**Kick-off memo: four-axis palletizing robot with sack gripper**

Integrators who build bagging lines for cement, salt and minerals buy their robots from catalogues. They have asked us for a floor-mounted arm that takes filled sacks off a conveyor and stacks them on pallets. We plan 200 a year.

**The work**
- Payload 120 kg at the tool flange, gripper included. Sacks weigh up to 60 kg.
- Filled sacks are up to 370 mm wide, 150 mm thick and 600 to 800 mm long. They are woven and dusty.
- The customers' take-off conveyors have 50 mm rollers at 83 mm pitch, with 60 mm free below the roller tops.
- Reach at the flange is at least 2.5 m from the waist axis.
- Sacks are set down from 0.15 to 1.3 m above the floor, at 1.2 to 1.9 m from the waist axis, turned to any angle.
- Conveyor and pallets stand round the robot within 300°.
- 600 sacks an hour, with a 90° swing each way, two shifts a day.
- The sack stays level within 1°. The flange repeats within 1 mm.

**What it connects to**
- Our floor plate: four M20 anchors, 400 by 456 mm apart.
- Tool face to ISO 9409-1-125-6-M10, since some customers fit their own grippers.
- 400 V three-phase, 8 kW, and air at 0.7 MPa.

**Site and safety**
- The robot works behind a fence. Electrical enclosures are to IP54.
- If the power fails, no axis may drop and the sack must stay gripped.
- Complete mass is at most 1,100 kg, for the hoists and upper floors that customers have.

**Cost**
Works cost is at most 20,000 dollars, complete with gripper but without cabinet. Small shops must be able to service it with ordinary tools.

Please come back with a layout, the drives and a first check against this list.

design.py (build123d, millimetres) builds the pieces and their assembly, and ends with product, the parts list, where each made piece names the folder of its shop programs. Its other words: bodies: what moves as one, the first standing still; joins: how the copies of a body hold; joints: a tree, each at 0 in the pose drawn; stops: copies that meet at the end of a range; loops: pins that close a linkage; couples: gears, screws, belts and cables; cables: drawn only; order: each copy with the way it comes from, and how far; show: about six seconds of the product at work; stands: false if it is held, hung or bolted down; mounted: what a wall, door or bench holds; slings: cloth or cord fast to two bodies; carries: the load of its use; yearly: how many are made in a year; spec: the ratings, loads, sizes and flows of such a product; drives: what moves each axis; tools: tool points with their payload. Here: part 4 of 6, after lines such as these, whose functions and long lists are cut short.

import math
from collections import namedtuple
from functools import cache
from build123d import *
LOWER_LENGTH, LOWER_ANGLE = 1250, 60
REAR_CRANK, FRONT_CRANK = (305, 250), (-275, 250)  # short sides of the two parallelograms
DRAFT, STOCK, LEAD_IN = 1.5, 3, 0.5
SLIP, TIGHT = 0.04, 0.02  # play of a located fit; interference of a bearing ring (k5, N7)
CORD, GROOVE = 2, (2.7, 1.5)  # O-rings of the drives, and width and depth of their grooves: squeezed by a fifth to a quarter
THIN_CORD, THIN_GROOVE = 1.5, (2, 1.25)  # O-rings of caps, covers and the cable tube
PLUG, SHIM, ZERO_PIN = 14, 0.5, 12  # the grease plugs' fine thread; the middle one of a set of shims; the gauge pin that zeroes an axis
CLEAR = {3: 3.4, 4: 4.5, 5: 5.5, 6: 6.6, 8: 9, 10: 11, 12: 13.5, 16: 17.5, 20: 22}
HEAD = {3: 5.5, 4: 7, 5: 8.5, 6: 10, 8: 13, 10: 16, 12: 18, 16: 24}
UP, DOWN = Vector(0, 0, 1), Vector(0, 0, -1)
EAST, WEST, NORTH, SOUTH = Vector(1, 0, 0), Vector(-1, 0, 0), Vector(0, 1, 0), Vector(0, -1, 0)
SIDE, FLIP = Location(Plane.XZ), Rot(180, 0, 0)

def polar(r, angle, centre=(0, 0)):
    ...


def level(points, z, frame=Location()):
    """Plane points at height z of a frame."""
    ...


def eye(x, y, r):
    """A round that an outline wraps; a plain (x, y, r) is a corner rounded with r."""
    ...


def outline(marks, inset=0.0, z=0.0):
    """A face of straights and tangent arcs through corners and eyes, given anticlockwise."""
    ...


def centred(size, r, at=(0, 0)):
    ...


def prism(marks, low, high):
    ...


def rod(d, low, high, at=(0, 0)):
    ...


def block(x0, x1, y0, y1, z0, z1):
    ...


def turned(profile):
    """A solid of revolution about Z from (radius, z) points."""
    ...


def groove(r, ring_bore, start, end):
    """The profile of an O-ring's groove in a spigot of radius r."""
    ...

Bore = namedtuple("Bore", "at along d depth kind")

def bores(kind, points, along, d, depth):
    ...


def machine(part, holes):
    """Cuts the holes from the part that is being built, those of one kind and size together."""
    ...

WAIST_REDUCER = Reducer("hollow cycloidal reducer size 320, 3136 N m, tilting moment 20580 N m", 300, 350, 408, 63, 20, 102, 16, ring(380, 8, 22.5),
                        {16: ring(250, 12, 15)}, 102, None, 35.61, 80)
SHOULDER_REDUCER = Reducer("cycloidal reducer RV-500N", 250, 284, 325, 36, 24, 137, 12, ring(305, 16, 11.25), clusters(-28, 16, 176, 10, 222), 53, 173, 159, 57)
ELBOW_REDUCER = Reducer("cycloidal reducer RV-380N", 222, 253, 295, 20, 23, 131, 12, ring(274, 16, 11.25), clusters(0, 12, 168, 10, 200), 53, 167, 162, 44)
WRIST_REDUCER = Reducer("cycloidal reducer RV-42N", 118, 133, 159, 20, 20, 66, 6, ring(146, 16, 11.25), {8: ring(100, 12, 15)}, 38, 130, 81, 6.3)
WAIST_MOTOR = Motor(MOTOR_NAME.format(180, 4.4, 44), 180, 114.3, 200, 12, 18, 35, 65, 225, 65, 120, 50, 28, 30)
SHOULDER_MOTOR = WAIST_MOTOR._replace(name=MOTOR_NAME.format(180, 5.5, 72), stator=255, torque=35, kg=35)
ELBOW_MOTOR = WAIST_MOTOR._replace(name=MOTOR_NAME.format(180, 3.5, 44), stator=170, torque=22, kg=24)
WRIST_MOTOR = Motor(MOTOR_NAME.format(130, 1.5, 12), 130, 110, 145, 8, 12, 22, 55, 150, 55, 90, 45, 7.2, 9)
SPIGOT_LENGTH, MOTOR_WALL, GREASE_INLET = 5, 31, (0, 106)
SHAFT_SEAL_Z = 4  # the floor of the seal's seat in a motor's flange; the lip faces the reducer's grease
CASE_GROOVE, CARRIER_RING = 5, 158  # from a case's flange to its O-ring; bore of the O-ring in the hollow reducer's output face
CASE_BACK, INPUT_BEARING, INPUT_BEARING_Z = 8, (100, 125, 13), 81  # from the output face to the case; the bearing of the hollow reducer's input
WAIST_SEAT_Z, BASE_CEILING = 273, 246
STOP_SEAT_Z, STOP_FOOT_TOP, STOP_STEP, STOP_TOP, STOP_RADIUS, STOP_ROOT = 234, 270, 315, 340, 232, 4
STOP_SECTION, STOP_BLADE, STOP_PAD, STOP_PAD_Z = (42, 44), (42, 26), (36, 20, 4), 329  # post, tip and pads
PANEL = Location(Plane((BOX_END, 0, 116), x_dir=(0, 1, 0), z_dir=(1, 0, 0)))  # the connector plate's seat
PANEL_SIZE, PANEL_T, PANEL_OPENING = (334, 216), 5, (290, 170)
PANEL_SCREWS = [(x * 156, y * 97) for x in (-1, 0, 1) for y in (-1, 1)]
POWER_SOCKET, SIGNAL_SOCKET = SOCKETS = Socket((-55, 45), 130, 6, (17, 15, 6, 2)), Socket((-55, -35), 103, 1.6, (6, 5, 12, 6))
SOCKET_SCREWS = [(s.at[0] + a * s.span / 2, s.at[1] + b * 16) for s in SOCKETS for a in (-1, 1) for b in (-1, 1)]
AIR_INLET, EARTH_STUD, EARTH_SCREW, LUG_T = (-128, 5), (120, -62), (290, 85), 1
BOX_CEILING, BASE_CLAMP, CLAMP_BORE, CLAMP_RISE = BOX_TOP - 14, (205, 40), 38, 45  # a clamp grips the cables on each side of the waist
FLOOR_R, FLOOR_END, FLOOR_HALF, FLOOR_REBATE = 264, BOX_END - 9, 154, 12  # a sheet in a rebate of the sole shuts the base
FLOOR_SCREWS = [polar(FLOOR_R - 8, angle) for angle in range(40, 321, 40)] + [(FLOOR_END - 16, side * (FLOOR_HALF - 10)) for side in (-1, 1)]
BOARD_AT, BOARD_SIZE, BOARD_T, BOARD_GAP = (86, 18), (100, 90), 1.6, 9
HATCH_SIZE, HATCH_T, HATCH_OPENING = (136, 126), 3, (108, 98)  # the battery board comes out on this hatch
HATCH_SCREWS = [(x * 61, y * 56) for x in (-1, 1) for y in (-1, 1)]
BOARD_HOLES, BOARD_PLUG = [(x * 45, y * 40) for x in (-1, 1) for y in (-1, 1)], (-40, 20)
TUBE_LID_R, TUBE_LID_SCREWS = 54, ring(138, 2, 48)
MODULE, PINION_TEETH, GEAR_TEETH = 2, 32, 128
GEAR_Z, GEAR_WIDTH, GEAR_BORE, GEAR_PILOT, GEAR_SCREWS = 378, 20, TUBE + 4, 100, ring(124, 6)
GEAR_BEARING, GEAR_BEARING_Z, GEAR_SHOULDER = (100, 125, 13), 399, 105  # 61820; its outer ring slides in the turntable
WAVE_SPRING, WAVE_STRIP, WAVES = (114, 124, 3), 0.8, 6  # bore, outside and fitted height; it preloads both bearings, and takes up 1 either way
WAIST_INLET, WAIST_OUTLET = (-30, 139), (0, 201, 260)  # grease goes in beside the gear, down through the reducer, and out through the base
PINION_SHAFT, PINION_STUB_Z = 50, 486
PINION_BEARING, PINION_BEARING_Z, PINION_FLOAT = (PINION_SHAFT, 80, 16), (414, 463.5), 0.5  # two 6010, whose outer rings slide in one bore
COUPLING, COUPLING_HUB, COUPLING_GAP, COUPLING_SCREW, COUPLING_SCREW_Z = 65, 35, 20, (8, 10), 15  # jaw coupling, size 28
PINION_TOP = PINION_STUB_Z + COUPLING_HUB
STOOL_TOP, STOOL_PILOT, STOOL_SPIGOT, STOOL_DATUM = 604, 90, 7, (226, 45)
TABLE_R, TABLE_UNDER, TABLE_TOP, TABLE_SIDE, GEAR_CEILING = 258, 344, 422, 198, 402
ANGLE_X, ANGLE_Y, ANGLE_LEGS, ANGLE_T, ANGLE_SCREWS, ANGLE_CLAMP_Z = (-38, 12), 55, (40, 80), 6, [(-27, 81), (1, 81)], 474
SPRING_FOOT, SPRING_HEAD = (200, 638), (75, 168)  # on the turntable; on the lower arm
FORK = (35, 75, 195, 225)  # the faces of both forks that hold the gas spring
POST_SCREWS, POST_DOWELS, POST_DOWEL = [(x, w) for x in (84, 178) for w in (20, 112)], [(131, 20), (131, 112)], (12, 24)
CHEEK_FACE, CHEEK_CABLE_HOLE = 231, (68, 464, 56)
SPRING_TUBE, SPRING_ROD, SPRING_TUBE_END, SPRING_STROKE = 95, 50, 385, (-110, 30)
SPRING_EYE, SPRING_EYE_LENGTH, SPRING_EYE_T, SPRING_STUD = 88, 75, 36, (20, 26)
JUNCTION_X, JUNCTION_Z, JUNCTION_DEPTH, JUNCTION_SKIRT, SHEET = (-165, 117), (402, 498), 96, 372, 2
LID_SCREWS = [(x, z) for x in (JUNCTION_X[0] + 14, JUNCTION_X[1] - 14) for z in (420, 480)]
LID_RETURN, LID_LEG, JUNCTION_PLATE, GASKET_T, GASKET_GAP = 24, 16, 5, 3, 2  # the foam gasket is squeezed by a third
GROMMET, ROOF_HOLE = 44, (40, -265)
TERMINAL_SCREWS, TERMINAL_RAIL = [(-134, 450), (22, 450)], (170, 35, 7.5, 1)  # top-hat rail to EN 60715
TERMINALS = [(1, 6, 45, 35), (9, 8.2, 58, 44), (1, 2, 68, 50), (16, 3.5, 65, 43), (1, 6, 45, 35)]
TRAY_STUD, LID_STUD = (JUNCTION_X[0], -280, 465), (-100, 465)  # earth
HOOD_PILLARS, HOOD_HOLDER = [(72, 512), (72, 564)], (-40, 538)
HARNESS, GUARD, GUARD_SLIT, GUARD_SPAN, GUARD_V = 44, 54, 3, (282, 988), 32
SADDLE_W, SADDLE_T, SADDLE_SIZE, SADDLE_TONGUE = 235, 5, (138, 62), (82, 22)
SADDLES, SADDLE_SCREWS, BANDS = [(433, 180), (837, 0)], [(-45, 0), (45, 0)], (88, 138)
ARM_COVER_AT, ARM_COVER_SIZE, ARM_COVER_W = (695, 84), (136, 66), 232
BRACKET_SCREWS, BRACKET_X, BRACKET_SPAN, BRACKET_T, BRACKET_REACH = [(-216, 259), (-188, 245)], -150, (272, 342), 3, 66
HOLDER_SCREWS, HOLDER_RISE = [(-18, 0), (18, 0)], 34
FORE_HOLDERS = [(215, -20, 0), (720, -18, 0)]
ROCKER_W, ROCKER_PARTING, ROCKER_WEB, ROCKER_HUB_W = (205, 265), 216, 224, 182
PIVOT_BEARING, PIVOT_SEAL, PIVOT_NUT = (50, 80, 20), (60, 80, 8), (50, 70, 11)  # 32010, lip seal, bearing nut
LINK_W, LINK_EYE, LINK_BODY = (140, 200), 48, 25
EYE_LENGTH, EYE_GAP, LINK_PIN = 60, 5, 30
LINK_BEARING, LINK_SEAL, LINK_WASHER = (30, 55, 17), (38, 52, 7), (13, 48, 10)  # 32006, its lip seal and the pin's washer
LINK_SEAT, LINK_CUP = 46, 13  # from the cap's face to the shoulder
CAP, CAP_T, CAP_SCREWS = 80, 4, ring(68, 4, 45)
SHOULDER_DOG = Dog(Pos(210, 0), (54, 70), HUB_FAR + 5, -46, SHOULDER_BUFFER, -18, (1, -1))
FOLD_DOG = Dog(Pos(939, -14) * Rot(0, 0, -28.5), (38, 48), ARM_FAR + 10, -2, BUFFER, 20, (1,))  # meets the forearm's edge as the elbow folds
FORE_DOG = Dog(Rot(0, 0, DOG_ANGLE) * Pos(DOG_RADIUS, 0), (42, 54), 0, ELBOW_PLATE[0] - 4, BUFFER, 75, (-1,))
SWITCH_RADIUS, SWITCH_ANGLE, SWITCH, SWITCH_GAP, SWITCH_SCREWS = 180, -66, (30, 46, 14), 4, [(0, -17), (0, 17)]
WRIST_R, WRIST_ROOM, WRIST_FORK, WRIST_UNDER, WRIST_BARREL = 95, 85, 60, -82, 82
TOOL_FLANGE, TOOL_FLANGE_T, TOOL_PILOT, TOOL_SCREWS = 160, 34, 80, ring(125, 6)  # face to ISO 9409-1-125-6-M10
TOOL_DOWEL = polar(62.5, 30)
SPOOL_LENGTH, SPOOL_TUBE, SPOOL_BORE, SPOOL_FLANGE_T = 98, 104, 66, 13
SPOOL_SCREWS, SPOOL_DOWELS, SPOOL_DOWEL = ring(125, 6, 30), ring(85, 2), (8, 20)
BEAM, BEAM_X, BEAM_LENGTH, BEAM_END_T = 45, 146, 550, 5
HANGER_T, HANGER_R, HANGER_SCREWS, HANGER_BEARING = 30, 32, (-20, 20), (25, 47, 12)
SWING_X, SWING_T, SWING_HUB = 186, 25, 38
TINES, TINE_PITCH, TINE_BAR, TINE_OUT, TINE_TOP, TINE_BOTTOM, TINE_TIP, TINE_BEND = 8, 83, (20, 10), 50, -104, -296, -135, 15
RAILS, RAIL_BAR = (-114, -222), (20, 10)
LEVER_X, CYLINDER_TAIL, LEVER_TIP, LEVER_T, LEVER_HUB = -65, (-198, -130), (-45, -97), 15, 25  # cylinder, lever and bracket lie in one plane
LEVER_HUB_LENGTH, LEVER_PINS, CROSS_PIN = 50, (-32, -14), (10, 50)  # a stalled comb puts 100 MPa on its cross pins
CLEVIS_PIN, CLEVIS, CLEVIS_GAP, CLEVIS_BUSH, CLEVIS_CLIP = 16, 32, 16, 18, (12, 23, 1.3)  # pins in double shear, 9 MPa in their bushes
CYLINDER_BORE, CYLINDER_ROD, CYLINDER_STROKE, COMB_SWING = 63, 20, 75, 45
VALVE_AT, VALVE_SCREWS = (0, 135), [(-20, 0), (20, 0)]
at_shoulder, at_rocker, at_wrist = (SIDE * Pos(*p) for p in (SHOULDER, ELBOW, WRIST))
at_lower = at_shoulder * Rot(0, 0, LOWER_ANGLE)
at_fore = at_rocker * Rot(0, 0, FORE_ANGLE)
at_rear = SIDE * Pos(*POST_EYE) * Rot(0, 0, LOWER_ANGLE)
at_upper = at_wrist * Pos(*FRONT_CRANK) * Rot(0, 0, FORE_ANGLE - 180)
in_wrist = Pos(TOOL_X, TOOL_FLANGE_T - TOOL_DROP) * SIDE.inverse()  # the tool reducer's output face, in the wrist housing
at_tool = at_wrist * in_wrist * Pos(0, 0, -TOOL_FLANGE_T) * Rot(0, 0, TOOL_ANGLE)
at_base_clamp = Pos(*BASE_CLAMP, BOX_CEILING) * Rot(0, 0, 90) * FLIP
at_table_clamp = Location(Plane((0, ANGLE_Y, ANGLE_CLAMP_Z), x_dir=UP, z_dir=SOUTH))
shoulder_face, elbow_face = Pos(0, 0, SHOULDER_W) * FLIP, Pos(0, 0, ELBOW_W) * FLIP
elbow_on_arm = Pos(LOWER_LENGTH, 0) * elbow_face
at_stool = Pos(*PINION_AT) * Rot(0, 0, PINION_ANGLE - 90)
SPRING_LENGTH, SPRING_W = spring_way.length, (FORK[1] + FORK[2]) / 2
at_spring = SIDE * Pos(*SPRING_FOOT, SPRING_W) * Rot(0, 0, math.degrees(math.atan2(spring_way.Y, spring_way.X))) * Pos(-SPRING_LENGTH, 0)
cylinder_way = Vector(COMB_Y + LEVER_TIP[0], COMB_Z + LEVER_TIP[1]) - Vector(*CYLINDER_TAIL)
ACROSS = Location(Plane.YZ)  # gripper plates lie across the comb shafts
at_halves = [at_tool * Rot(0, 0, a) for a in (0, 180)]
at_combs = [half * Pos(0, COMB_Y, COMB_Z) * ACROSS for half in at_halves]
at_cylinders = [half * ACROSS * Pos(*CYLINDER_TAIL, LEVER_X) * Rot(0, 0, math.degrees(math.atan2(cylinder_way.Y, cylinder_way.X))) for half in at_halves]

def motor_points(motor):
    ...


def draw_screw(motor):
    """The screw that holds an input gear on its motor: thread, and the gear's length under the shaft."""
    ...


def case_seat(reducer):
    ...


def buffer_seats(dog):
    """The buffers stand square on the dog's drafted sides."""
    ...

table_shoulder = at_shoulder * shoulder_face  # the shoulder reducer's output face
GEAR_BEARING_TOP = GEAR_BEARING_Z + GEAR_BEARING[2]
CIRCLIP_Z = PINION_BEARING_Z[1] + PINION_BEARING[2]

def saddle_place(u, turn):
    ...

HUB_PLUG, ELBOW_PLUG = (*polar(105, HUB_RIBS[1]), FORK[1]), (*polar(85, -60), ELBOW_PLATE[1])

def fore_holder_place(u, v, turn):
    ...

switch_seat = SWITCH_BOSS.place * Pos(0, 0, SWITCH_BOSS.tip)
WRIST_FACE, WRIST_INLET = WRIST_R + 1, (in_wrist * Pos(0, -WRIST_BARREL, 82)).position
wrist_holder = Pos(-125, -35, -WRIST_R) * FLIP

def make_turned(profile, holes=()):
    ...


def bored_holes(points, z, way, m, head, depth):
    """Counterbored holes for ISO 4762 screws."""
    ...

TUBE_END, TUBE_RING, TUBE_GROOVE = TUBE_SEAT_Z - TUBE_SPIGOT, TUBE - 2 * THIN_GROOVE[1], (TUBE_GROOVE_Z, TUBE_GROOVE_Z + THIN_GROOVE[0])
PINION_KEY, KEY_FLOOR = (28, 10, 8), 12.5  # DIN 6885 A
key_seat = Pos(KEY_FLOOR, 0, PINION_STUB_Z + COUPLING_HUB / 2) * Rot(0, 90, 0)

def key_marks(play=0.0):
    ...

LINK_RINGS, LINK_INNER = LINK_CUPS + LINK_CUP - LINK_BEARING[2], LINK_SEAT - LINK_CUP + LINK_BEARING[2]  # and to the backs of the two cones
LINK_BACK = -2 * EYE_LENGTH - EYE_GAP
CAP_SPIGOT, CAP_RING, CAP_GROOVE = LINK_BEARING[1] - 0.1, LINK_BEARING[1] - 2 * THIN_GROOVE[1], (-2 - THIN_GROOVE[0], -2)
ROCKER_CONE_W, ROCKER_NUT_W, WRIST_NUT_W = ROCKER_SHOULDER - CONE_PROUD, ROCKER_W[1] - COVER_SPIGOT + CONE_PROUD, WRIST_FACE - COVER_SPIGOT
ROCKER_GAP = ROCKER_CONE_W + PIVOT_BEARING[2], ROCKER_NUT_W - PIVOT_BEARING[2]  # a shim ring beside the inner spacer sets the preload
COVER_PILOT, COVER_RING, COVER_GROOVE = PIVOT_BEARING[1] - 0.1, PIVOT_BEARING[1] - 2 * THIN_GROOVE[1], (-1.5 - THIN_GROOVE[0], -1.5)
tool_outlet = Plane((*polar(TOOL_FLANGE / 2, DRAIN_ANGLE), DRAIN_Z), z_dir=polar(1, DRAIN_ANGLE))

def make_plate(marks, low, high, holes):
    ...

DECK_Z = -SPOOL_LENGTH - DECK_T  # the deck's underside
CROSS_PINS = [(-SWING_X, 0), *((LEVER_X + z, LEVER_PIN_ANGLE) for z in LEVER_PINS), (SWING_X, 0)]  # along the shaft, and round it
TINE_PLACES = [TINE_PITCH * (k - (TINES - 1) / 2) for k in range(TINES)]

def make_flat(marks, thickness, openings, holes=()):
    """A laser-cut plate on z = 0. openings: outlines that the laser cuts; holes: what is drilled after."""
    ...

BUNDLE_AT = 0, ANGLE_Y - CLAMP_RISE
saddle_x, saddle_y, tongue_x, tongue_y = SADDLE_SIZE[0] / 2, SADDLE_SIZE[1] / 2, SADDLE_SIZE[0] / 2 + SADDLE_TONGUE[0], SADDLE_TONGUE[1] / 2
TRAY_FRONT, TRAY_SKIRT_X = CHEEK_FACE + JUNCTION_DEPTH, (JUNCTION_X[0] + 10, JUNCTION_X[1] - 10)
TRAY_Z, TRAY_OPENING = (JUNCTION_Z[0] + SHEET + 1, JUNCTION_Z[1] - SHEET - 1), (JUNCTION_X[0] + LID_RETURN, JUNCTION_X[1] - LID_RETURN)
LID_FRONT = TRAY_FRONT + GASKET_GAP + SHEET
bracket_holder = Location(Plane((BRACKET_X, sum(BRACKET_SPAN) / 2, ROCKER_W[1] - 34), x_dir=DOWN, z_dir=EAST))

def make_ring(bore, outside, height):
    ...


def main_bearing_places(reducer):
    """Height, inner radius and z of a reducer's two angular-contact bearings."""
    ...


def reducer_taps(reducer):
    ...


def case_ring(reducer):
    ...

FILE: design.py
def make_reducer_output(reducer, passages=()):
    """The carrier, with the cycloid discs and cranks that it holds. passages: where grease passes through it."""
    r, (height, neck, heights) = (reducer.output - SLIP) / 2, main_bearing_places(reducer)
    grooves = [p for z in heights for p in ((r, z), (neck, z), (neck, z + height), (r, z + height))]
    if reducer.motor_z:
        middle = [(reducer.bore / 2, reducer.length), (reducer.bore / 2, 24), (0, 24), (0, 0)]
    else:
        seat, top = INPUT_BEARING[1] / 2, INPUT_BEARING_Z + INPUT_BEARING[2]
        middle = [(70, reducer.length), (70, top), (seat, top), (seat, INPUT_BEARING_Z), (reducer.bore / 2, INPUT_BEARING_Z), (reducer.bore / 2, 62),
                  (GEAR_BORE / 2, 62), (GEAR_BORE / 2, 0),
                  *((CARRIER_RING / 2 + x * GROOVE[0], z * GROOVE[1]) for x, z in ((0, 0), (0, 1), (1, 1), (1, 0)))]
    return make_turned([(r - 1, 0), (r, 1), *grooves, (r, reducer.length), *middle],
                       reducer_taps(reducer) + bores("flat", level(passages, 0), UP, 10, reducer.length))


def make_main_bearing(reducer):
    height, neck, _ = main_bearing_places(reducer)
    return make_turned([(neck + 0.03, 0.03), (reducer.output / 2 + 3, 0.03), (reducer.output / 2 + 3, height - 0.03), (neck + 0.03, height - 0.03)])


def make_reducer_seal(reducer):
    """Drawn with its lip free, 0.4 into the carrier."""
    return make_ring(reducer.output - 0.8, reducer.output + 6, 6)


def key_of(motor):
    """Width, top and keyway floor of a motor's key, to DIN 6885."""
    return {35: (10, 20.5, 20.8), 22: (8, 14, 14.3)}[motor.shaft]


def make_input_gear(reducer, motor):
    """z = 0 on the motor's flange."""
    end, r, (width, _, floor), (m, stem) = -motor.shaft_length, reducer.bore / 2 - 1.5, key_of(motor), draw_screw(motor)
    with BuildPart() as gear:
        add(turned([(CLEAR[m] / 2, end - stem), (0.6 * r, end - stem), (0.6 * r, end - 12), (r, end - 8), (r, -12), (motor.shaft / 2, -12),
                    (motor.shaft / 2, end), (CLEAR[m] / 2, end)]))
        add(block(0, floor, -width / 2, width / 2, end + 4, 0), mode=Mode.SUBTRACT)
    return gear.part


centre_gear_taps = bores("tap", level(GEAR_SCREWS, GEAR_Z), DOWN, 6, 10)


def make_centre_gear():
    """The hollow input sleeve of the waist reducer. It comes loose, like the other reducers' input gears, and slips into the input bearing."""
    r, spigot, journal, shoulder = GEAR_BORE / 2, (GEAR_PILOT - SLIP) / 2, (INPUT_BEARING[0] - SLIP) / 2, WAIST_SEAT_Z + INPUT_BEARING_Z + INPUT_BEARING[2]
    end = GEAR_Z - 42
    return make_turned([(r, end), (journal - LEAD_IN, end), (journal, end + LEAD_IN), (journal, shoulder), (53, shoulder), (53, GEAR_Z - 10),
                        (69, GEAR_Z - 10), (69, GEAR_Z), (spigot, GEAR_Z), (spigot, GEAR_Z + 4), (r, GEAR_Z + 4)], centre_gear_taps)


def motor_section(motor):
    half, corner = motor.side / 2, motor.circle / 2 - HEAD[motor.m] / 2 - 2
    cut = corner * math.sqrt(2) - half
    return [(x, y, 6) for x, y in ((half, -cut), (half, cut), (cut, half), (-cut, half), (-half, cut), (-half, -cut), (-cut, -half), (cut, -half))]


def motor_bearing(motor):
    """Bore, outside and width."""
    return (40, 80, 18) if motor.shaft > 30 else (25, 52, 15)


def motor_seal(motor):
    """Bore, outside and width, to DIN 3760."""
    return (40, 55, 7) if motor.shaft > 30 else (25, 40, 7)


def power_thread(motor):
    return 32 if motor.shaft > 30 else 20


def motor_sockets(motor):
    """The faces of the power and of the encoder socket, with their threads."""
    spots = (motor.side / 2 + 10, motor.stator + motor.brake / 2), (motor.cap / 2 + 14, motor.stator + motor.brake + motor.cap_length / 2)
    return [(Location(Plane((x, 0, z), x_dir=way, z_dir=EAST)), m) for (x, z), way, m in zip(spots, (DOWN, NORTH), (power_thread(motor), 12))]


def socket_taps(motor, k):
    place, m = motor_sockets(motor)[k]
    return bores("tap", [place.position], WEST, m, 10)


def make_stator(motor):
    """Flange, housing and windings."""
    bore, outside, width = motor_bearing(motor)
    with BuildPart() as stator:
        add(prism(centred((motor.side, motor.side), 0.2 * motor.side), 0, motor.flange_t))
        add(prism(motor_section(motor), motor.flange_t, motor.stator))
        add(rod(motor.spigot - SLIP, -SPIGOT_LENGTH, 0))
        gap, end, seat = 0.29 * motor.side, motor.stator, motor_seal(motor)[1] / 2
        add(turned([(0, -SPIGOT_LENGTH), (seat, -SPIGOT_LENGTH), (seat, SHAFT_SEAL_Z), (bore / 2 + 1, SHAFT_SEAL_Z),
                    (bore / 2 + 1, 6), (outside / 2, 6), (outside / 2, 6 + width), (gap, 10 + width),
                    (gap, end - 10 - width), (outside / 2, end - 6 - width),
                    (outside / 2, end - 6), (bore / 2 + 1, end - 6), (bore / 2 + 1, end), (0, end)]), mode=Mode.SUBTRACT)
        machine(stator, bores("flat", level(motor_points(motor), 0), UP, CLEAR[motor.m], motor.flange_t))
    return stator.part


def rotor_taps(motor):
    return bores("tap", [(0, 0, -motor.shaft_length)], UP, draw_screw(motor)[0], 20)


def make_rotor(motor):
    """Keyed shaft, magnets, brake disc and encoder disc."""
    (bore, _, width), (key, top, _), end = motor_bearing(motor), key_of(motor), motor.stator
    shaft, journal, pack, disc, code = (motor.shaft - 0.02) / 2, bore / 2 - 0.02, 0.29 * motor.side - 1, end + 12, end + motor.brake + 14
    with BuildPart() as rotor:
        add(turned([(0, -motor.shaft_length), (shaft - 1, -motor.shaft_length), (shaft, 1 - motor.shaft_length), (shaft, -2), (journal, -2),
                    (journal, 6.05 + width), (journal + 4, 6.05 + width),
                    (journal + 4, 20 + width), (pack, 20 + width), (pack, end - 20 - width), (journal + 4, end - 20 - width),
                    (journal + 4, end - 6.05 - width), (journal, end - 6.05 - width),
                    (journal, disc), (pack, disc), (pack, disc + 8), (6, disc + 8), (6, code), (24, code), (24, code + 2), (0, code + 2)]))
        add(block(0, top, -key / 2 + 0.01, key / 2 - 0.01, 6 - motor.shaft_length, -16))
        machine(rotor, rotor_taps(motor))
    return rotor.part


def make_brake(motor):
    start, end, r = motor.stator, motor.stator + motor.brake, 0.29 * motor.side
    with BuildPart() as brake:
        add(prism(motor_section(motor), start, end))
        add(motor_sockets(motor)[0][0] * prism(centred([power_thread(motor) + 14] * 2, 4), -11, 0))
        add(turned([(0, start), (r - 20, start), (r - 20, start + 11.7), (r, start + 11.7), (r, start + 20.3), (8, start + 20.3), (8, end), (0, end)]),
            mode=Mode.SUBTRACT)
        machine(brake, socket_taps(motor, 0))
    return brake.part


def make_encoder(motor):
    start, r = motor.stator + motor.brake, motor.cap / 2
    end = start + motor.cap_length
    with BuildPart() as encoder:
        add(turned([(25, start), (r, start), (r, end - 6), (r - 6, end), (0, end), (0, start + 17), (25, start + 17)]))
        add(motor_sockets(motor)[1][0] * prism(centred((26, 26), 3), -18, 0))
        machine(encoder, socket_taps(motor, 1))
    return encoder.part


def plug_exit(m):
    """Where the cable leaves an angled plug."""
    return 2.4 * m, 0, 1.5 * m


def make_plug(m):
    """A keyed circular plug, angled toward +x."""
    length, _, height = plug_exit(m)
    with BuildPart() as plug:
        add(turned([(0, -8), (m / 2, -8), (m / 2, 0), (0.75 * m, 0), (0.75 * m, 0.7 * m), (0.65 * m, 0.7 * m), (0.65 * m, 2.1 * m), (0.5 * m, 2.25 * m),
                    (0, 2.25 * m)]))
        add(Pos(0, 0, height) * ACROSS * turned([(0, 0), (0.55 * m, 0), (0.55 * m, length - 0.7 * m), (0.65 * m, length - 0.7 * m), (0.65 * m, length),
                                                 (0, length)]))
    return plug.part


# The gas spring lies along z, from the pin in the lower arm.
PISTON_FACE, ROD_END = SPRING_TUBE_END - 35 - SPRING_STROKE[1], SPRING_LENGTH - SPRING_EYE_LENGTH
CUFF_GROOVE = [(SPRING_TUBE / 2 - depth, SPRING_TUBE_END - back) for depth, back in ((0, 22), (1, 22), (1, 5), (0, 3))]


def make_spring_tube():
    (m, stud), r, start, inner_stop = SPRING_STUD, SPRING_TUBE / 2, SPRING_EYE_LENGTH, PISTON_FACE - 20 + SPRING_STROKE[0]
    return make_turned([(0, start - stud), (m / 2, start - stud), (m / 2, start), (r - 3, start), (r, start + 3), *CUFF_GROOVE, (r, SPRING_TUBE_END),
                        (SPRING_ROD / 2 + 0.03, SPRING_TUBE_END),
                        (SPRING_ROD / 2 + 0.03, SPRING_TUBE_END - 35), (36, SPRING_TUBE_END - 35), (36, inner_stop), (31, inner_stop), (31, start + 20),
                        (0, start + 20)])


def make_spring_rod():
    m, stud = SPRING_STUD
    return make_turned([(0, PISTON_FACE - 20), (35.97, PISTON_FACE - 20), (35.97, PISTON_FACE), (SPRING_ROD / 2, PISTON_FACE), (SPRING_ROD / 2, ROD_END),
                        (m / 2, ROD_END), (m / 2, ROD_END + stud), (0, ROD_END + stud)])


def make_bellows():
    """Clamped in a groove of the tube, and stretched over the rod."""
    start, end, folds, r = SPRING_TUBE_END + 3, ROD_END - 20, 7, SPRING_TUBE / 2
    inside = [*CUFF_GROOVE[1:], *((r - 12 * (k % 2), start + (end - start) * k / (2 * folds)) for k in range(2 * folds)), (SPRING_ROD / 2 - 0.3, end),
              (SPRING_ROD / 2 - 0.3, ROD_END - 2)]
    return make_turned(inside + [(x + 2.5, z) for x, z in inside[::-1]])


def make_hose_clamp(marks):
    """A worm-drive band round an outline whose first eye is what it grips."""
    with BuildPart() as clamp:
        with BuildSketch():
            add(outline(marks, -0.6))
            with Locations(polar(marks[0][2] + 3, 20)):
                Rectangle(6, 12, rotation=20)
            add(outline(marks), mode=Mode.SUBTRACT)
        extrude(amount=6, both=True)
    return clamp.part


GUARD_W = SADDLE_W + SADDLE_T + GUARD / 2
GUARD_BAND = [eye(0, 0, GUARD / 2), *(eye(side * tongue_y, SADDLE_W - GUARD_W + 0.5, 0.5) for side in (-1, 1))]


def make_holder(bore, rise):
    """A hinged, rubber-lined clamp that grips a conduit or a bundle along x; drawn shut, as one piece"""
    with BuildPart() as holder:
        add(prism(centred((50, 24), 4), 0, 6))
        add(ACROSS * prism([eye(0, rise, bore / 2 + 5.5), (-11, 3, 1), (11, 3, 1)], -10, 10))
        add(ACROSS * rod(bore, -11, 11, (0, rise)), mode=Mode.SUBTRACT)
        machine(holder, bores("flat", level(HOLDER_SCREWS, 0), UP, CLEAR[6], 6))
    return holder.part


def make_buffer(size):
    d, height, m, stud = size
    return make_turned([(0, -stud), (m / 2, -stud), (m / 2, 0), (d / 2, 0), (d / 2, height - 2), (d / 2 - 2, height), (0, height)])


def make_stop_pad():
    return make_flat(centred(STOP_PAD[:2], 2), STOP_PAD[2], [])


SWITCH_GRIP = 9


def make_switch():
    """It senses through its top face."""
    return make_plate(centred(SWITCH[:2], 2), 0, SWITCH[2], bored_holes(SWITCH_SCREWS, SWITCH[2], DOWN, 4, SWITCH[2] - SWITCH_GRIP, SWITCH[2]))


def make_wave_spring():
    """Drawn 0.3 higher than it sits."""
    bore, outside, height = WAVE_SPRING
    rise = (height + 0.3 - WAVE_STRIP) / 2
    rims = [Edge.make_spline([Vector(*polar(d / 2, a), rise * (1 - math.cos(math.radians(WAVES * a)))) for a in range(15, 371, 5)]) for d in (bore, outside)]
    with BuildPart() as spring:
        add(Solid.extrude(Face.make_surface_from_curves(*rims), (0, 0, WAVE_STRIP)))
    return spring.part


def make_clip(bore, outside, thickness, gap):
    """A retaining ring that is open toward +x; its lugs aren't drawn"""
    with BuildPart() as clip:
        add(rod(outside, 0, thickness))
        add([rod(bore, 0, thickness), block(0, outside, -gap / 2, gap / 2, 0, thickness)], mode=Mode.SUBTRACT)
    return clip.part


def make_key():
    return make_plate(key_marks(0.02), 0, PINION_KEY[2], [])


SPIDER_CORE, SPIDER_LEG, JAW_LENGTH = 37, 9, 17
coupling_taps = bores("tap", [(COUPLING / 2, 0, COUPLING_SCREW_Z)], WEST, COUPLING_SCREW[0], 12)


def spider_legs(width, low, high):
    return [Rot(0, 0, angle) * block(-COUPLING, COUPLING, -width / 2, width / 2, low, high) for angle in range(0, 180, 45)]


def make_coupling_hub():
    """Four jaws stand in every second gap of the spider's eight legs."""
    (width, _, floor), top = key_of(WAIST_MOTOR), COUPLING_HUB + JAW_LENGTH
    sector = prism([(0, 0, 0), (COUPLING, 0, 0), (COUPLING, COUPLING, 0)], COUPLING_HUB, top) & rod(COUPLING, 0, top)
    jaw = sector - [rod(SPIDER_CORE, 0, top), *spider_legs(SPIDER_LEG, 0, top)]
    with BuildPart() as hub:
        add([rod(COUPLING, 0, COUPLING_HUB), *(Rot(0, 0, angle) * jaw for angle in range(0, 360, 90))])
        add([rod(WAIST_MOTOR.shaft, 0, COUPLING_HUB), block(0, floor, -width / 2, width / 2, 0, COUPLING_HUB)], mode=Mode.SUBTRACT)
        machine(hub, coupling_taps)
    return hub.part


def make_coupling_spider():
    """Drawn free, 0.1 into each jaw."""
    with BuildPart() as spider:
        add([rod(SPIDER_CORE - 1, 0, JAW_LENGTH), *spider_legs(SPIDER_LEG + 0.2, 0, JAW_LENGTH)])
        add(rod(COUPLING - 1, 0, JAW_LENGTH) - rod(30, 0, JAW_LENGTH), mode=Mode.INTERSECT)
    return spider.part


def make_socket(size):
    """A bulkhead housing with its keyed insert."""
    with BuildPart() as socket:
        add([prism(centred((size.span + 10, 43), 4), 0, 4), prism(centred((size.span - 12, 43), 4), 4, 27), prism(centred((size.span - 22, 33), 3), -18, 0)])
        add(prism(centred((size.span - 22, 34), 3), 12, 27), mode=Mode.SUBTRACT)
        with Locations((0, 0, 12)), GridLocations(*size.grid):
            Cylinder(size.pin / 2, 10, align=(Align.CENTER, Align.CENTER, Align.MIN))
        machine(socket, bores("flat", [(a * size.span / 2, b * 16, 0) for a in (-1, 1) for b in (-1, 1)], UP, CLEAR[4], 4))
    return socket.part


def make_air_coupling():
    with BuildPart() as coupling:
        add(turned([(3, -18), (5, -18), (5, -12), (6, -12), (6, 0), (8, 0), (8, 26), (6.5, 28), (3, 28)]))
        with BuildSketch():
            RegularPolygon(8.5, 6, major_radius=False)
            Circle(3, mode=Mode.SUBTRACT)
        extrude(amount=7)
    return coupling.part


def make_grommet(wall, ways, neck=0):
    """Shuts a hole in a wall that lies on z = 0, and grips each line in a hole of its size. Its neck lines the casting behind."""
    waist, lip = GROMMET / 2, GROMMET / 2 + 1.5
    back = [(0, -2), (waist - 3, -2), (waist - 3, -neck), (waist - 0.5, -neck), (waist - 0.5, -2)] if neck else [(0, -2)]
    return make_turned([*back, (lip, -2), (lip, 0), (waist, 0), (waist, wall), (lip, wall), (lip, wall + 2), (0, wall + 2)],
                       [Bore(Vector(x, y, -2), UP, d, wall + 4, "flat") for x, y, d in ways])


def terminal_x(row, k=0):
    """The middle of a terminal, from the middle of the rail."""
    widths = [count * pitch for count, pitch, _, _ in TERMINALS]
    return sum(widths[:row]) - sum(widths) / 2 + (k + 0.5) * TERMINALS[row][1]


def make_terminal_strip():
    """Push-in terminals: every wire enters from the front, where 50 are free under the lid.."""
    length, width, height, sheet = TERMINAL_RAIL
    with BuildPart() as strip:
        add([block(-length / 2, length / 2, -13.5, 13.5, 0, height), block(-length / 2, length / 2, -width / 2, width / 2, height - sheet, height)])
        add(block(-length / 2, length / 2, sheet - 13.5, 13.5 - sheet, sheet, height), mode=Mode.SUBTRACT)
        add([prism(centred((pitch - 0.2, span), 0, (terminal_x(row, k), 0)), height, top)
             for row, (count, pitch, span, top) in enumerate(TERMINALS) for k in range(count)])
        for row, d, entries in ((1, 6, (-20, 20)), (3, 2.5, (-26, -14, 14, 26))):
            count, _, _, top = TERMINALS[row]
            machine(strip, bores("flat", [(terminal_x(row, k), y, top) for k in range(count) for y in entries], DOWN, d, 4))
        half = (TERMINAL_SCREWS[1][0] - TERMINAL_SCREWS[0][0]) / 2
        machine(strip, bores("flat", [(-half, 0, 0), (half, 0, 0)], UP, CLEAR[4], sheet))
    return strip.part


def make_valve():
    with BuildPart() as valve:
        add(prism(centred((70, 26), 2), 0, 30))
        for side in (-1, 1):
            add(prism(centred((40, 22), 3, (side * 55, 0)), 3, 36))
        machine(valve, bores("flat", level(VALVE_SCREWS, 0), UP, CLEAR[4], 30))
    return valve.part


# An air cylinder lies along x, from its tail pin, and its rod is drawn in.
CYLINDER_BODY, PISTON_X, CYLINDER_R = (34, 215), 110, CYLINDER_BORE / 2 + 2
CYLINDER_PORTS, REED_SWITCHES = (60, 205), (PISTON_X + 10, PISTON_X + 10 + CYLINDER_STROKE)
ROD_CLEVIS = 64, 96  # DIN 71752 G 16 x 64: from the pin to the slot's root, and to the end


def clevis(x, slot, length):
    """A fork round the pin at x; slot and length count from the pin along +x."""
    tip, half = x - math.copysign(CLEVIS / 2, length), CLEVIS / 2
    (x0, x1), (s0, s1) = sorted((tip, x + length)), sorted((tip, x + slot))
    r0, r1 = (half - 1, 0) if length > 0 else (0, half - 1)
    fork = prism([(x0, -half, r0), (x1, -half, r1), (x1, half, r1), (x0, half, r0)], -half, half)
    return fork - [block(s0, s1, -half, half, -CLEVIS_GAP / 2, CLEVIS_GAP / 2), rod(CLEVIS_PIN, -half, half, (x, 0))]


def make_cylinder():
    start, end = CYLINDER_BODY
    far, r, bore, gland = PISTON_X + 20 + CYLINDER_STROKE, CYLINDER_R, CYLINDER_BORE / 2, CYLINDER_ROD / 2 + 0.03
    with BuildPart() as barrel:
        add(ACROSS * turned([(0, start), (r - 2, start), (r, start + 2), (r, end), (16, end), (16, end + 14), (gland, end + 14), (gland, far), (bore, far),
                             (bore, PISTON_X), (bore - 4, PISTON_X), (bore - 4, start + 20), (0, start + 20)]))
        add(clevis(0, start - 2, start))
        add([block(x - 12, x + 12, r - 1, r + 6, -4, 4) for x in REED_SWITCHES])
        add([block(x - 6, x + 6, -6, 12, r - 1, r + 12) for x in CYLINDER_PORTS])  # push-in elbows
    return barrel.part


def make_cylinder_rod():
    r, stem, end = CYLINDER_BORE / 2 - 0.03, CYLINDER_ROD / 2, cylinder_way.length - ROD_CLEVIS[1]
    with BuildPart() as piston:
        add(ACROSS * turned([(0, PISTON_X), (r, PISTON_X), (r, PISTON_X + 20), (stem, PISTON_X + 20), (stem, end), (0, end)]))
        add(clevis(cylinder_way.length, -ROD_CLEVIS[0], -ROD_CLEVIS[1]))
        with BuildSketch(Plane.YZ.offset(end)):  # the clevis's lock nut
            RegularPolygon(12, 6, major_radius=False)
        extrude(amount=-8)
    return piston.part


CLIP_Z = -CLEVIS / 2 - CLEVIS_CLIP[2]


def make_clevis_pin():
    """z = 0 in the middle of its fork."""
    r, head, end = (CLEVIS_PIN - SLIP) / 2, CLEVIS / 2, CLIP_Z - 4
    return make_turned([(0, end), (r - 1, end), (r, end + 1), *groove(r, CLEVIS_CLIP[0], CLIP_Z - 0.05, -head), (r, head), (r + 3, head), (r + 3, head + 3),
                        (r + 2, head + 4), (0, head + 4)])


# ================================================================ where each copy sits: (body, place)
def on(body, *places):
    return [(body, place) for place in places]


def pattern(body, frame, points, z=0, turn=Location()):
    """Screws or pins at plane points of a frame."""
    return [(body, frame * Pos(p[0], p[1], z) * turn) for p in points]


# A drive: its name, reducer and motor, the reducer's place, and the bodies of its case, output and rotor.
Drive = namedtuple("Drive", "name reducer motor face case output rotor motor_at")
DRIVES = [Drive("Waist", WAIST_REDUCER, WAIST_MOTOR, Pos(0, 0, WAIST_SEAT_Z), "turntable", "base", "waist rotor", at_stool * Pos(0, 0, STOOL_TOP)),
          *(Drive(name, reducer, motor, face, case, output, f"{name.lower()} rotor", face * Pos(0, 0, reducer.motor_z) * Rot(0, 0, plugs))
            for name, reducer, motor, face, case, output, plugs in (
              ("Shoulder", SHOULDER_REDUCER, SHOULDER_MOTOR, table_shoulder, "turntable", "lower arm", 0),
              ("Elbow", ELBOW_REDUCER, ELBOW_MOTOR, at_fore * elbow_face, "forearm", "lower arm", 0),
              ("Tool", WRIST_REDUCER, WRIST_MOTOR, at_wrist * in_wrist, "wrist", "tool", 90)))]  # its plugs face the far side, clear of the forearm
waist, shoulder, elbow, tool = DRIVES

OUTPUT_FACES = [waist.face, at_lower * shoulder_face, at_lower * elbow_on_arm, at_tool * Pos(0, 0, TOOL_FLANGE_T)]

# A link joint: its place, the body that holds the bearings, and the body that holds the pin.
LINK_JOINTS = [(at_rear * Pos(0, 0, LINK_W[1]), "rear link", "turntable"), (at_rocker * Pos(*REAR_CRANK, ROCKER_W[1]), "rocker", "rear link"),
               (at_rocker * Pos(*FRONT_CRANK, ROCKER_W[1]), "rocker", "upper link"), (at_upper * Pos(0, 0, LINK_W[1]), "upper link", "wrist")]
link_bearings = [(j * place, housing, pin) for j, housing, pin in LINK_JOINTS for place in (Pos(0, 0, -LINK_INNER), Pos(0, 0, -LINK_RINGS) * FLIP)]
wrist_sides = [at_wrist, at_wrist * FLIP]
pivot_bearings = ([(at_rocker * Pos(0, 0, ROCKER_CONE_W), "rocker", "lower arm"), (at_rocker * Pos(0, 0, ROCKER_NUT_W) * FLIP, "rocker", "lower arm")]
                  + [(side * Pos(0, 0, WRIST_NUT_W - PIVOT_BEARING[2]), "wrist", "forearm") for side in wrist_sides])
covers = [("rocker", at_rocker * Pos(0, 0, ROCKER_W[1])), *(("wrist", side * Pos(0, 0, WRIST_FACE)) for side in wrist_sides)]
spring_ends = [at_spring, at_spring * Pos(SPRING_LENGTH, 0) * Rot(0, 0, 180)]
spring_pins = [("lower arm", at_lower * Pos(*SPRING_HEAD, FORK[3])), ("turntable", SIDE * Pos(*SPRING_FOOT, FORK[0]) * FLIP)]
along_spring, along_arm = at_spring * ACROSS, at_lower * ACROSS * Pos(GUARD_V, GUARD_W)
holders = [("rocker", at_rocker * bracket_holder), *(("forearm", at_fore * fore_holder_place(*p)) for p in FORE_HOLDERS), ("wrist", at_wrist * wrist_holder),
           ("turntable", SIDE * Pos(*HOOD_HOLDER, CHEEK_FACE))]
clamps = [("base", at_base_clamp), ("turntable", at_table_clamp)]
at_panel = PANEL * Pos(0, 0, GASKET_GAP)
at_hatch = at_panel * Pos(*BOARD_AT, PANEL_T + GASKET_GAP)
at_floor, at_tube_lid = Pos(0, 0, FLOOR_REBATE - GASKET_GAP) * FLIP, Pos(0, 0, TABLE_TOP + GASKET_GAP)
UNDER_COVER = Pos(0, 0, -GASKET_GAP)
# An earth stud: its body, its place on the sheet's outside, and the sheet's thickness.
EARTH_STUDS = [("base", at_panel * Pos(*EARTH_STUD, PANEL_T) * Rot(0, 180, 0), PANEL_T), ("turntable", Location(Plane(TRAY_STUD, x_dir=SOUTH, z_dir=EAST)), SHEET),
               ("turntable", SIDE * Pos(*LID_STUD, LID_FRONT) * FLIP, SHEET)]
at_earth_screw = Pos(*EARTH_SCREW, BOX_CEILING) * FLIP
at_pinion = at_stool * Rot(0, 0, 180 / PINION_TEETH)
coupling_hubs = [at_pinion * Pos(0, 0, PINION_STUB_Z), at_pinion * Pos(0, 0, PINION_TOP + COUPLING_GAP + COUPLING_HUB) * FLIP]
pinion_bearings = [at_stool * Pos(0, 0, z) for z in PINION_BEARING_Z]
at_board = at_hatch * Pos(0, 0, -BOARD_GAP) * FLIP
at_strip = SIDE * Pos(sum(x for x, _ in TERMINAL_SCREWS) / 2, TERMINAL_SCREWS[0][1], CHEEK_FACE + SHEET)
at_deck, at_valve = at_tool * Pos(0, 0, DECK_Z), at_tool * Pos(*VALVE_AT, -SPOOL_LENGTH)
at_beams = [at_tool * Pos(x * BEAM_X, 0, DECK_Z - BEAM / 2) * SIDE for x in (-1, 1)]
beam_ends = [beam * turn * Pos(0, 0, BEAM_LENGTH / 2) for beam in at_beams for turn in (Location(), FLIP)]
COMBS = list(zip(("comb 1", "comb 2"), at_combs))
comb_ends = [(body, comb * turn) for body, comb in COMBS for turn in (Location(), Rot(0, 180, 0))]
OUTWARD = Rot(0, 90, 0)  # a screw whose head faces out of a comb
at_tails = [half * ACROSS * Pos(*CYLINDER_TAIL, LEVER_X) for half in at_halves]
# A pivot of a cylinder: its place, and the bodies of its bush and of its fork.
CLEVIS_JOINTS = ([(cylinder, "tool", f"cylinder {k}") for k, cylinder in enumerate(at_cylinders, 1)]
                 + [(cylinder * Pos(cylinder_way.length, 0), f"comb {k}", f"rod {k}") for k, cylinder in enumerate(at_cylinders, 1)])
at_tray_grommet, at_roof = SIDE * Pos(*CHEEK_CABLE_HOLE[:2], CHEEK_FACE), Pos(0, 0, TRAY_Z[1] - JUNCTION_PLATE)
power_plugs = [(d.case, d.motor_at * motor_sockets(d.motor)[0][0]) for d in DRIVES]

places = {
    "Base": on("base", Location()),
    "Floor gasket": on("base", at_floor * UNDER_COVER),
    "Base floor": on("base", at_floor),
    "Panel gasket": on("base", PANEL),
    "Connector plate": on("base", at_panel),
    "Hatch gasket": on("base", at_hatch * UNDER_COVER),
    "Battery hatch": on("base", at_hatch),
    "Socket": pattern("base", at_panel, [POWER_SOCKET.at], PANEL_T),
    "Signal socket": pattern("base", at_panel, [SIGNAL_SOCKET.at], PANEL_T),
    "Air coupling": pattern("base", at_panel, [AIR_INLET], PANEL_T),
    "Coupling nut": pattern("base", at_panel, [AIR_INLET], 0, FLIP),
    "Standoff": pattern("base", at_hatch, BOARD_HOLES, HATCH_T, FLIP),
    "Battery board": on("base", at_board),
    "Earth stud": [(body, place) for body, place, _ in EARTH_STUDS],
    "Earth lug": [(body, place * Pos(0, 0, sheet)) for body, place, sheet in EARTH_STUDS] + on("base", at_earth_screw),
    "Earth nut": [(body, place * Pos(0, 0, sheet + LUG_T)) for body, place, sheet in EARTH_STUDS],
    "Cable clamp": clamps,
    "Clamp angle": on("turntable", Location()),
    "Waist stop": on("base", Location()),
    "Stop pad": on("base", *(SIDE * Pos(STOP_RADIUS, STOP_PAD_Z) * turn * Pos(0, 0, STOP_BLADE[1] / 2) for turn in (Location(), FLIP))),
    "Shoulder buffer": on("lower arm", *(at_lower * seat for seat in buffer_seats(SHOULDER_DOG))),
    "Buffer": [("lower arm", at_lower * buffer_seats(FOLD_DOG)[0]), ("forearm", at_fore * buffer_seats(FORE_DOG)[0])],
    "Limit switch": on("forearm", at_fore * switch_seat),
    "Cable tube": on("base", Location()),
    "Waist centre gear": on("waist gear", Location()),
    "Waist gear": on("waist gear", Pos(0, 0, GEAR_Z)),
    "Waist input bearing": on("base", waist.face * Pos(0, 0, INPUT_BEARING_Z)),
    "Gear bearing inner": on("waist gear", Pos(0, 0, GEAR_BEARING_Z)),
    "Gear bearing outer": on("turntable", Pos(0, 0, GEAR_BEARING_Z)),
    "Wave spring": on("turntable", Pos(0, 0, GEAR_BEARING_TOP)),
    "Turntable": on("turntable", Location()),
    "Tube seal": on("turntable", Pos(0, 0, TABLE_TOP) * FLIP),
    "Tube gasket": on("turntable", at_tube_lid * UNDER_COVER),
    "Tube lid": on("turntable", at_tube_lid),
    "Tube grommet": on("turntable", at_tube_lid * Pos(*BUNDLE_AT)),
    "Motor stool": on("turntable", at_stool * Pos(0, 0, TABLE_TOP)),
    "Waist pinion": on("waist rotor", at_pinion),
    "Pinion bearing inner": on("waist rotor", *pinion_bearings),
    "Pinion bearing outer": on("turntable", *pinion_bearings),
    "Pinion circlip": on("waist rotor", at_pinion * Pos(0, 0, CIRCLIP_Z)),
    "Pinion key": on("waist rotor", at_pinion * key_seat),
    "Coupling hub": on("waist rotor", *coupling_hubs),
    "Coupling spider": on("waist rotor", at_pinion * Pos(0, 0, PINION_TOP)),
    "Coupling screw": on("waist rotor", *(hub * Pos(key_of(WAIST_MOTOR)[1] + COUPLING_SCREW[1], 0, COUPLING_SCREW_Z) * OUTWARD for hub in coupling_hubs)),
    "Post": on("turntable", SIDE),
    "Balancer cheek": on("turntable", SIDE),
    "Post dowel": pattern("turntable", Location(), [(x, -w) for x, w in POST_DOWELS], TABLE_TOP - 12),
    "Junction tray": on("turntable", Location()),
    "Tray nut": pattern("turntable", SIDE, LID_SCREWS, TRAY_FRONT - SHEET, FLIP),
    "Junction roof": on("turntable", at_roof),
    "Junction floor": on("turntable", Pos(0, 0, TRAY_Z[0])),
    "Lid gasket": on("turntable", SIDE * Pos(0, 0, TRAY_FRONT)),
    "Junction lid": on("turntable", Location()),
    "Tray grommet": on("turntable", at_tray_grommet),
    "Roof grommet": on("turntable", at_roof * Pos(*ROOF_HOLE)),
    "Hood pillar": pattern("turntable", SIDE, HOOD_PILLARS, CHEEK_FACE),
    "Terminal strip": on("turntable", at_strip),
    "Harness hood": on("turntable", Location()),
    "Lower arm": on("lower arm", at_lower),
    "Arm cover": on("lower arm", at_lower * Pos(*ARM_COVER_AT, ARM_COVER_W)),
    "Saddle": on("lower arm", *(at_lower * saddle_place(*s) for s in SADDLES)),
    "Harness guard": on("lower arm", along_arm),
    "Guard clamp": on("lower arm", *(along_arm * Pos(0, 0, u + b * (-1 if turn else 1)) for u, turn in SADDLES for b in BANDS)),
    "Grease plug": [("turntable", Pos(*WAIST_INLET, TABLE_TOP)), ("base", Pos(WAIST_OUTLET) * Rot(-90, 0, 0)),
                    ("turntable", shoulder.motor_at * Pos(*GREASE_INLET)), ("lower arm", at_lower * Pos(HUB_PLUG)),
                    ("forearm", elbow.motor_at * Pos(*GREASE_INLET)), ("lower arm", at_lower * Pos(LOWER_LENGTH, 0) * Pos(ELBOW_PLUG)),
                    ("wrist", at_wrist * Pos(WRIST_INLET)), ("tool", at_tool * Location(tool_outlet))],  # inlet and outlet of each reducer
    "Spring tube": on("spring tube", along_spring),
    "Spring rod": on("spring rod", along_spring),
    "Bellows": on("spring tube", along_spring),
    "Bellows clamp": on("spring tube", along_spring * Pos(0, 0, SPRING_TUBE_END - 13) * Rot(0, 0, 160)),
    "Spring eye": list(zip(("spring tube", "spring rod"), spring_ends)),
    "Spherical outer": list(zip(("spring tube", "spring rod"), spring_ends)),
    "Spherical inner": list(zip(("lower arm", "turntable"), spring_ends)),
    "Spring spacer": [(body, end * turn) for body, end in zip(("lower arm", "turntable"), spring_ends) for turn in (Location(), FLIP)],
    "Spring pin": spring_pins,
    "Forearm": on("forearm", at_fore),
    "Rocker": on("rocker", at_rocker),
    "Rocker shaft": on("lower arm", at_lower * Pos(LOWER_LENGTH, 0)),
    "Rocker seal": on("rocker", at_rocker * Pos(0, 0, ROCKER_HUB_W)),
    "Inner spacer": on("lower arm", at_rocker) + on("waist rotor", pinion_bearings[0] * Pos(0, 0, PINION_BEARING[2] - ROCKER_GAP[0])),
    "Spacer shim": on("lower arm", at_rocker * Pos(0, 0, ROCKER_GAP[1] - SHIM)),
    "Outer spacer": on("rocker", at_rocker),
    "Rocker bracket": on("rocker", at_rocker),
    "Bracket nut": pattern("rocker", at_rocker * bracket_holder, HOLDER_SCREWS, -BRACKET_T, FLIP),
    "Harness holder": holders,
    "Pivot cone": [(pin, place) for place, _, pin in pivot_bearings],
    "Pivot cup": [(housing, place) for place, housing, _ in pivot_bearings],
    "Locknut": on("lower arm", at_rocker * Pos(0, 0, ROCKER_NUT_W)) + on("forearm", at_wrist * Pos(0, 0, WRIST_NUT_W)),
    "Pivot cover": covers,
    "Cover shim": covers,
    "Rear link": on("rear link", at_rear),
    "Upper link": on("upper link", at_upper),
    "Link cone": [(pin, place) for place, _, pin in link_bearings],
    "Link cup": [(housing, place) for place, housing, _ in link_bearings],
    "Cone ring": [(pin, j * Pos(0, 0, LINK_CUP - LINK_SEAT)) for j, _, pin in LINK_JOINTS],
    "Cup ring": [(housing, j * Pos(0, 0, LINK_CUP - LINK_SEAT)) for j, housing, _ in LINK_JOINTS],
    "Link pin": [(pin, j) for j, _, pin in LINK_JOINTS],
    "Link sleeve": [(pin, j) for j, _, pin in LINK_JOINTS],
    "Link washer": [(pin, j * Pos(0, 0, LINK_BACK - LINK_WASHER[2])) for j, _, pin in LINK_JOINTS],
    # The lip faces outward, so that spent grease leaves under it and dust stays out
    "Link seal": [(housing, j * Pos(0, 0, LINK_SEAL[2] - EYE_LENGTH) * FLIP) for j, housing, _ in LINK_JOINTS],
    "Link cap": [(housing, j) for j, housing, _ in LINK_JOINTS],
    "Cap shim": [(housing, j) for j, housing, _ in LINK_JOINTS],
    "Grease nipple": [(housing, j * Pos(0, 0, CAP_T)) for j, housing, _ in LINK_JOINTS],
    "Wrist housing": on("wrist", at_wrist),
    "Wrist shaft": on("forearm", at_wrist),
    "Wrist sleeve": on("forearm", *wrist_sides),
    "Wrist seal": on("wrist", *(side * Pos(0, 0, WRIST_FORK + 2) for side in wrist_sides)),
    "Tool flange": on("tool", at_tool),
    "Tool dowel": pattern("tool", at_tool, [TOOL_DOWEL], -9),
    "Spool": on("tool", at_tool),
    "Spool dowel": pattern("tool", at_deck, SPOOL_DOWELS, 1),
    "Deck": on("tool", at_deck),
    "Valve": on("tool", at_valve),
    "Beam": on("tool", *at_beams),
    "Beam end": on("tool", *beam_ends),
    "Hanger": on("tool", *(end * Pos(0, 0, BEAM_X) for _, end in comb_ends)),
    "Comb bearing outer": on("tool", *(end * Pos(0, 0, BEAM_X + HANGER_T / 2 - HANGER_BEARING[2]) for _, end in comb_ends)),
    "Comb bearing inner": [(body, end * Pos(0, 0, BEAM_X + HANGER_T / 2 - HANGER_BEARING[2])) for body, end in comb_ends],
    "Comb collar": comb_ends,
    "Comb shaft": COMBS,
    "Comb lever": [(body, comb * Pos(0, 0, LEVER_X)) for body, comb in COMBS],
    "Swing arm": [(body, comb * Pos(0, 0, side * SWING_X)) for body, comb in COMBS for side in (1, -1)],
    "Cross pin": [(body, comb * Rot(0, 0, a) * Pos(-CROSS_PIN[1] / 2, 0, z) * OUTWARD) for body, comb in COMBS for z, a in CROSS_PINS],
    "Rail": [(body, comb * Pos(TINE_OUT, z)) for body, comb in COMBS for z in RAILS],
    "Tine": [(body, comb * Pos(0, 0, z)) for body, comb in COMBS for z in TINE_PLACES],
    "Cylinder bracket": on("tool", *at_tails),
    "Air cylinder": list(zip(("cylinder 1", "cylinder 2"), at_cylinders)),
    "Cylinder rod": list(zip(("rod 1", "rod 2"), at_cylinders)),
    "Clevis bush": [(body, place * Pos(0, 0, -LEVER_T / 2)) for place, body, _ in CLEVIS_JOINTS],
    "Clevis pin": [(body, place) for place, _, body in CLEVIS_JOINTS],
    "Clevis clip": [(body, place * Pos(0, 0, CLIP_Z) * Rot(0, 0, 90)) for place, _, body in CLEVIS_JOINTS],
    "Power plug": power_plugs[:3],
    "Tool power plug": power_plugs[3:],
    "Encoder plug": [(d.case, d.motor_at * motor_sockets(d.motor)[1][0] * Rot(0, 0, 180 * (d is waist))) for d in DRIVES],
}
for d, output_face in zip(DRIVES, OUTPUT_FACES):
    width = motor_bearing(d.motor)[2]
    places |= {
        f"{d.name} reducer case": on(d.case, d.face),
        f"{d.name} reducer output": on(d.output, output_face),
        f"{d.name} main bearing": on(d.case, *(d.face * Pos(0, 0, z) for z in main_bearing_places(d.reducer)[2])),
        f"{d.name} reducer seal": on(d.case, d.face * Pos(0, 0, CASE_BACK)),
        f"{d.name} stator": on(d.case, d.motor_at),
        f"{d.name} rotor": on(d.rotor, d.motor_at * Rot(0, 0, 180 / PINION_TEETH if d is waist else 0)),
        f"{d.name} rotor bearing": on(d.case, d.motor_at * Pos(0, 0, 6), d.motor_at * Pos(0, 0, d.motor.stator - 6 - width)),
        f"{d.name} shaft seal": on(d.case, d.motor_at * Pos(0, 0, SHAFT_SEAL_Z) * FLIP),
        f"{d.name} brake": on(d.case, d.motor_at),
        f"{d.name} encoder": on(d.case, d.motor_at),
    }
    if d is not waist:
        places[f"{d.name} input gear"] = on(d.rotor, d.motor_at)

# O-rings: bore, cord, and where each sits. The outputs of the three closed reducers are bedded in liquid gasket.
IN_RECESS = Pos(0, 0, -GROOVE[1] / 2)
o_rings = {
    "Motor O-ring": (114, CORD, [(d.case, d.motor_at * IN_RECESS) for d in DRIVES[:3]]),
    "Tool motor O-ring": (WRIST_MOTOR.spigot, CORD, on(tool.case, tool.motor_at * IN_RECESS)),
    "Stool O-ring": (STOOL_PILOT, CORD, on("turntable", at_stool * Pos(0, 0, TABLE_TOP) * IN_RECESS)),
    "Carrier O-ring": (CARRIER_RING, CORD, on("base", waist.face * Pos(0, 0, GROOVE[1] / 2))),
    **{f"{d.name} case O-ring": (round(case_ring(d.reducer)), CORD, on(d.case, d.face * Pos(0, 0, case_seat(d.reducer) + CASE_GROOVE + GROOVE[0] / 2)))
       for d in DRIVES},
    "Tube O-ring": (TUBE_RING, THIN_CORD, on("base", Pos(0, 0, sum(TUBE_GROOVE) / 2))),
    "Cover O-ring": (COVER_RING, THIN_CORD, [(body, place * Pos(0, 0, sum(COVER_GROOVE) / 2)) for body, place in covers]),
    "Cap O-ring": (CAP_RING, THIN_CORD, [(housing, j * Pos(0, 0, sum(CAP_GROOVE) / 2)) for j, housing, _ in LINK_JOINTS]),
}
places |= {name: o_ring[2] for name, o_ring in o_rings.items()}

# Screws: standard, thread, length, and where each sits. Cap heads are of class 12.9, countersunk heads 10.9.
CAP_HEAD, SUNK_HEAD = "ISO4762", "ISO10642"
screws = {
    "Floor screw": (CAP_HEAD, 5, 12, pattern("base", at_floor, FLOOR_SCREWS, HATCH_T)),
    "Hatch screw": (CAP_HEAD, 4, 10, pattern("base", at_hatch, HATCH_SCREWS, HATCH_T)),
    "Tube lid screw": (CAP_HEAD, 5, 16, pattern("turntable", at_tube_lid, TUBE_LID_SCREWS, JUNCTION_PLATE)),
    "Switch screw": (CAP_HEAD, 4, 16, pattern("forearm", at_fore * switch_seat, SWITCH_SCREWS, SWITCH_GRIP)),
    "Panel screw": (CAP_HEAD, 6, 16, pattern("base", at_panel, PANEL_SCREWS, PANEL_T)),
    "Socket screw": (CAP_HEAD, 4, 8, pattern("base", at_panel, SOCKET_SCREWS, PANEL_T + 4)),
    "Earth screw": (CAP_HEAD, 5, 10, on("base", at_earth_screw * Pos(0, 0, LUG_T))),
    "Clamp screw": (CAP_HEAD, 6, 12, [s for body, place in clamps for s in pattern(body, place, HOLDER_SCREWS, 6)]),
    "Angle screw": (CAP_HEAD, 6, 16, pattern("turntable", Location(), ANGLE_SCREWS, TABLE_TOP + ANGLE_T)),
    "Board screw": (CAP_HEAD, 3, 6, pattern("base", at_board, BOARD_HOLES, BOARD_T)),
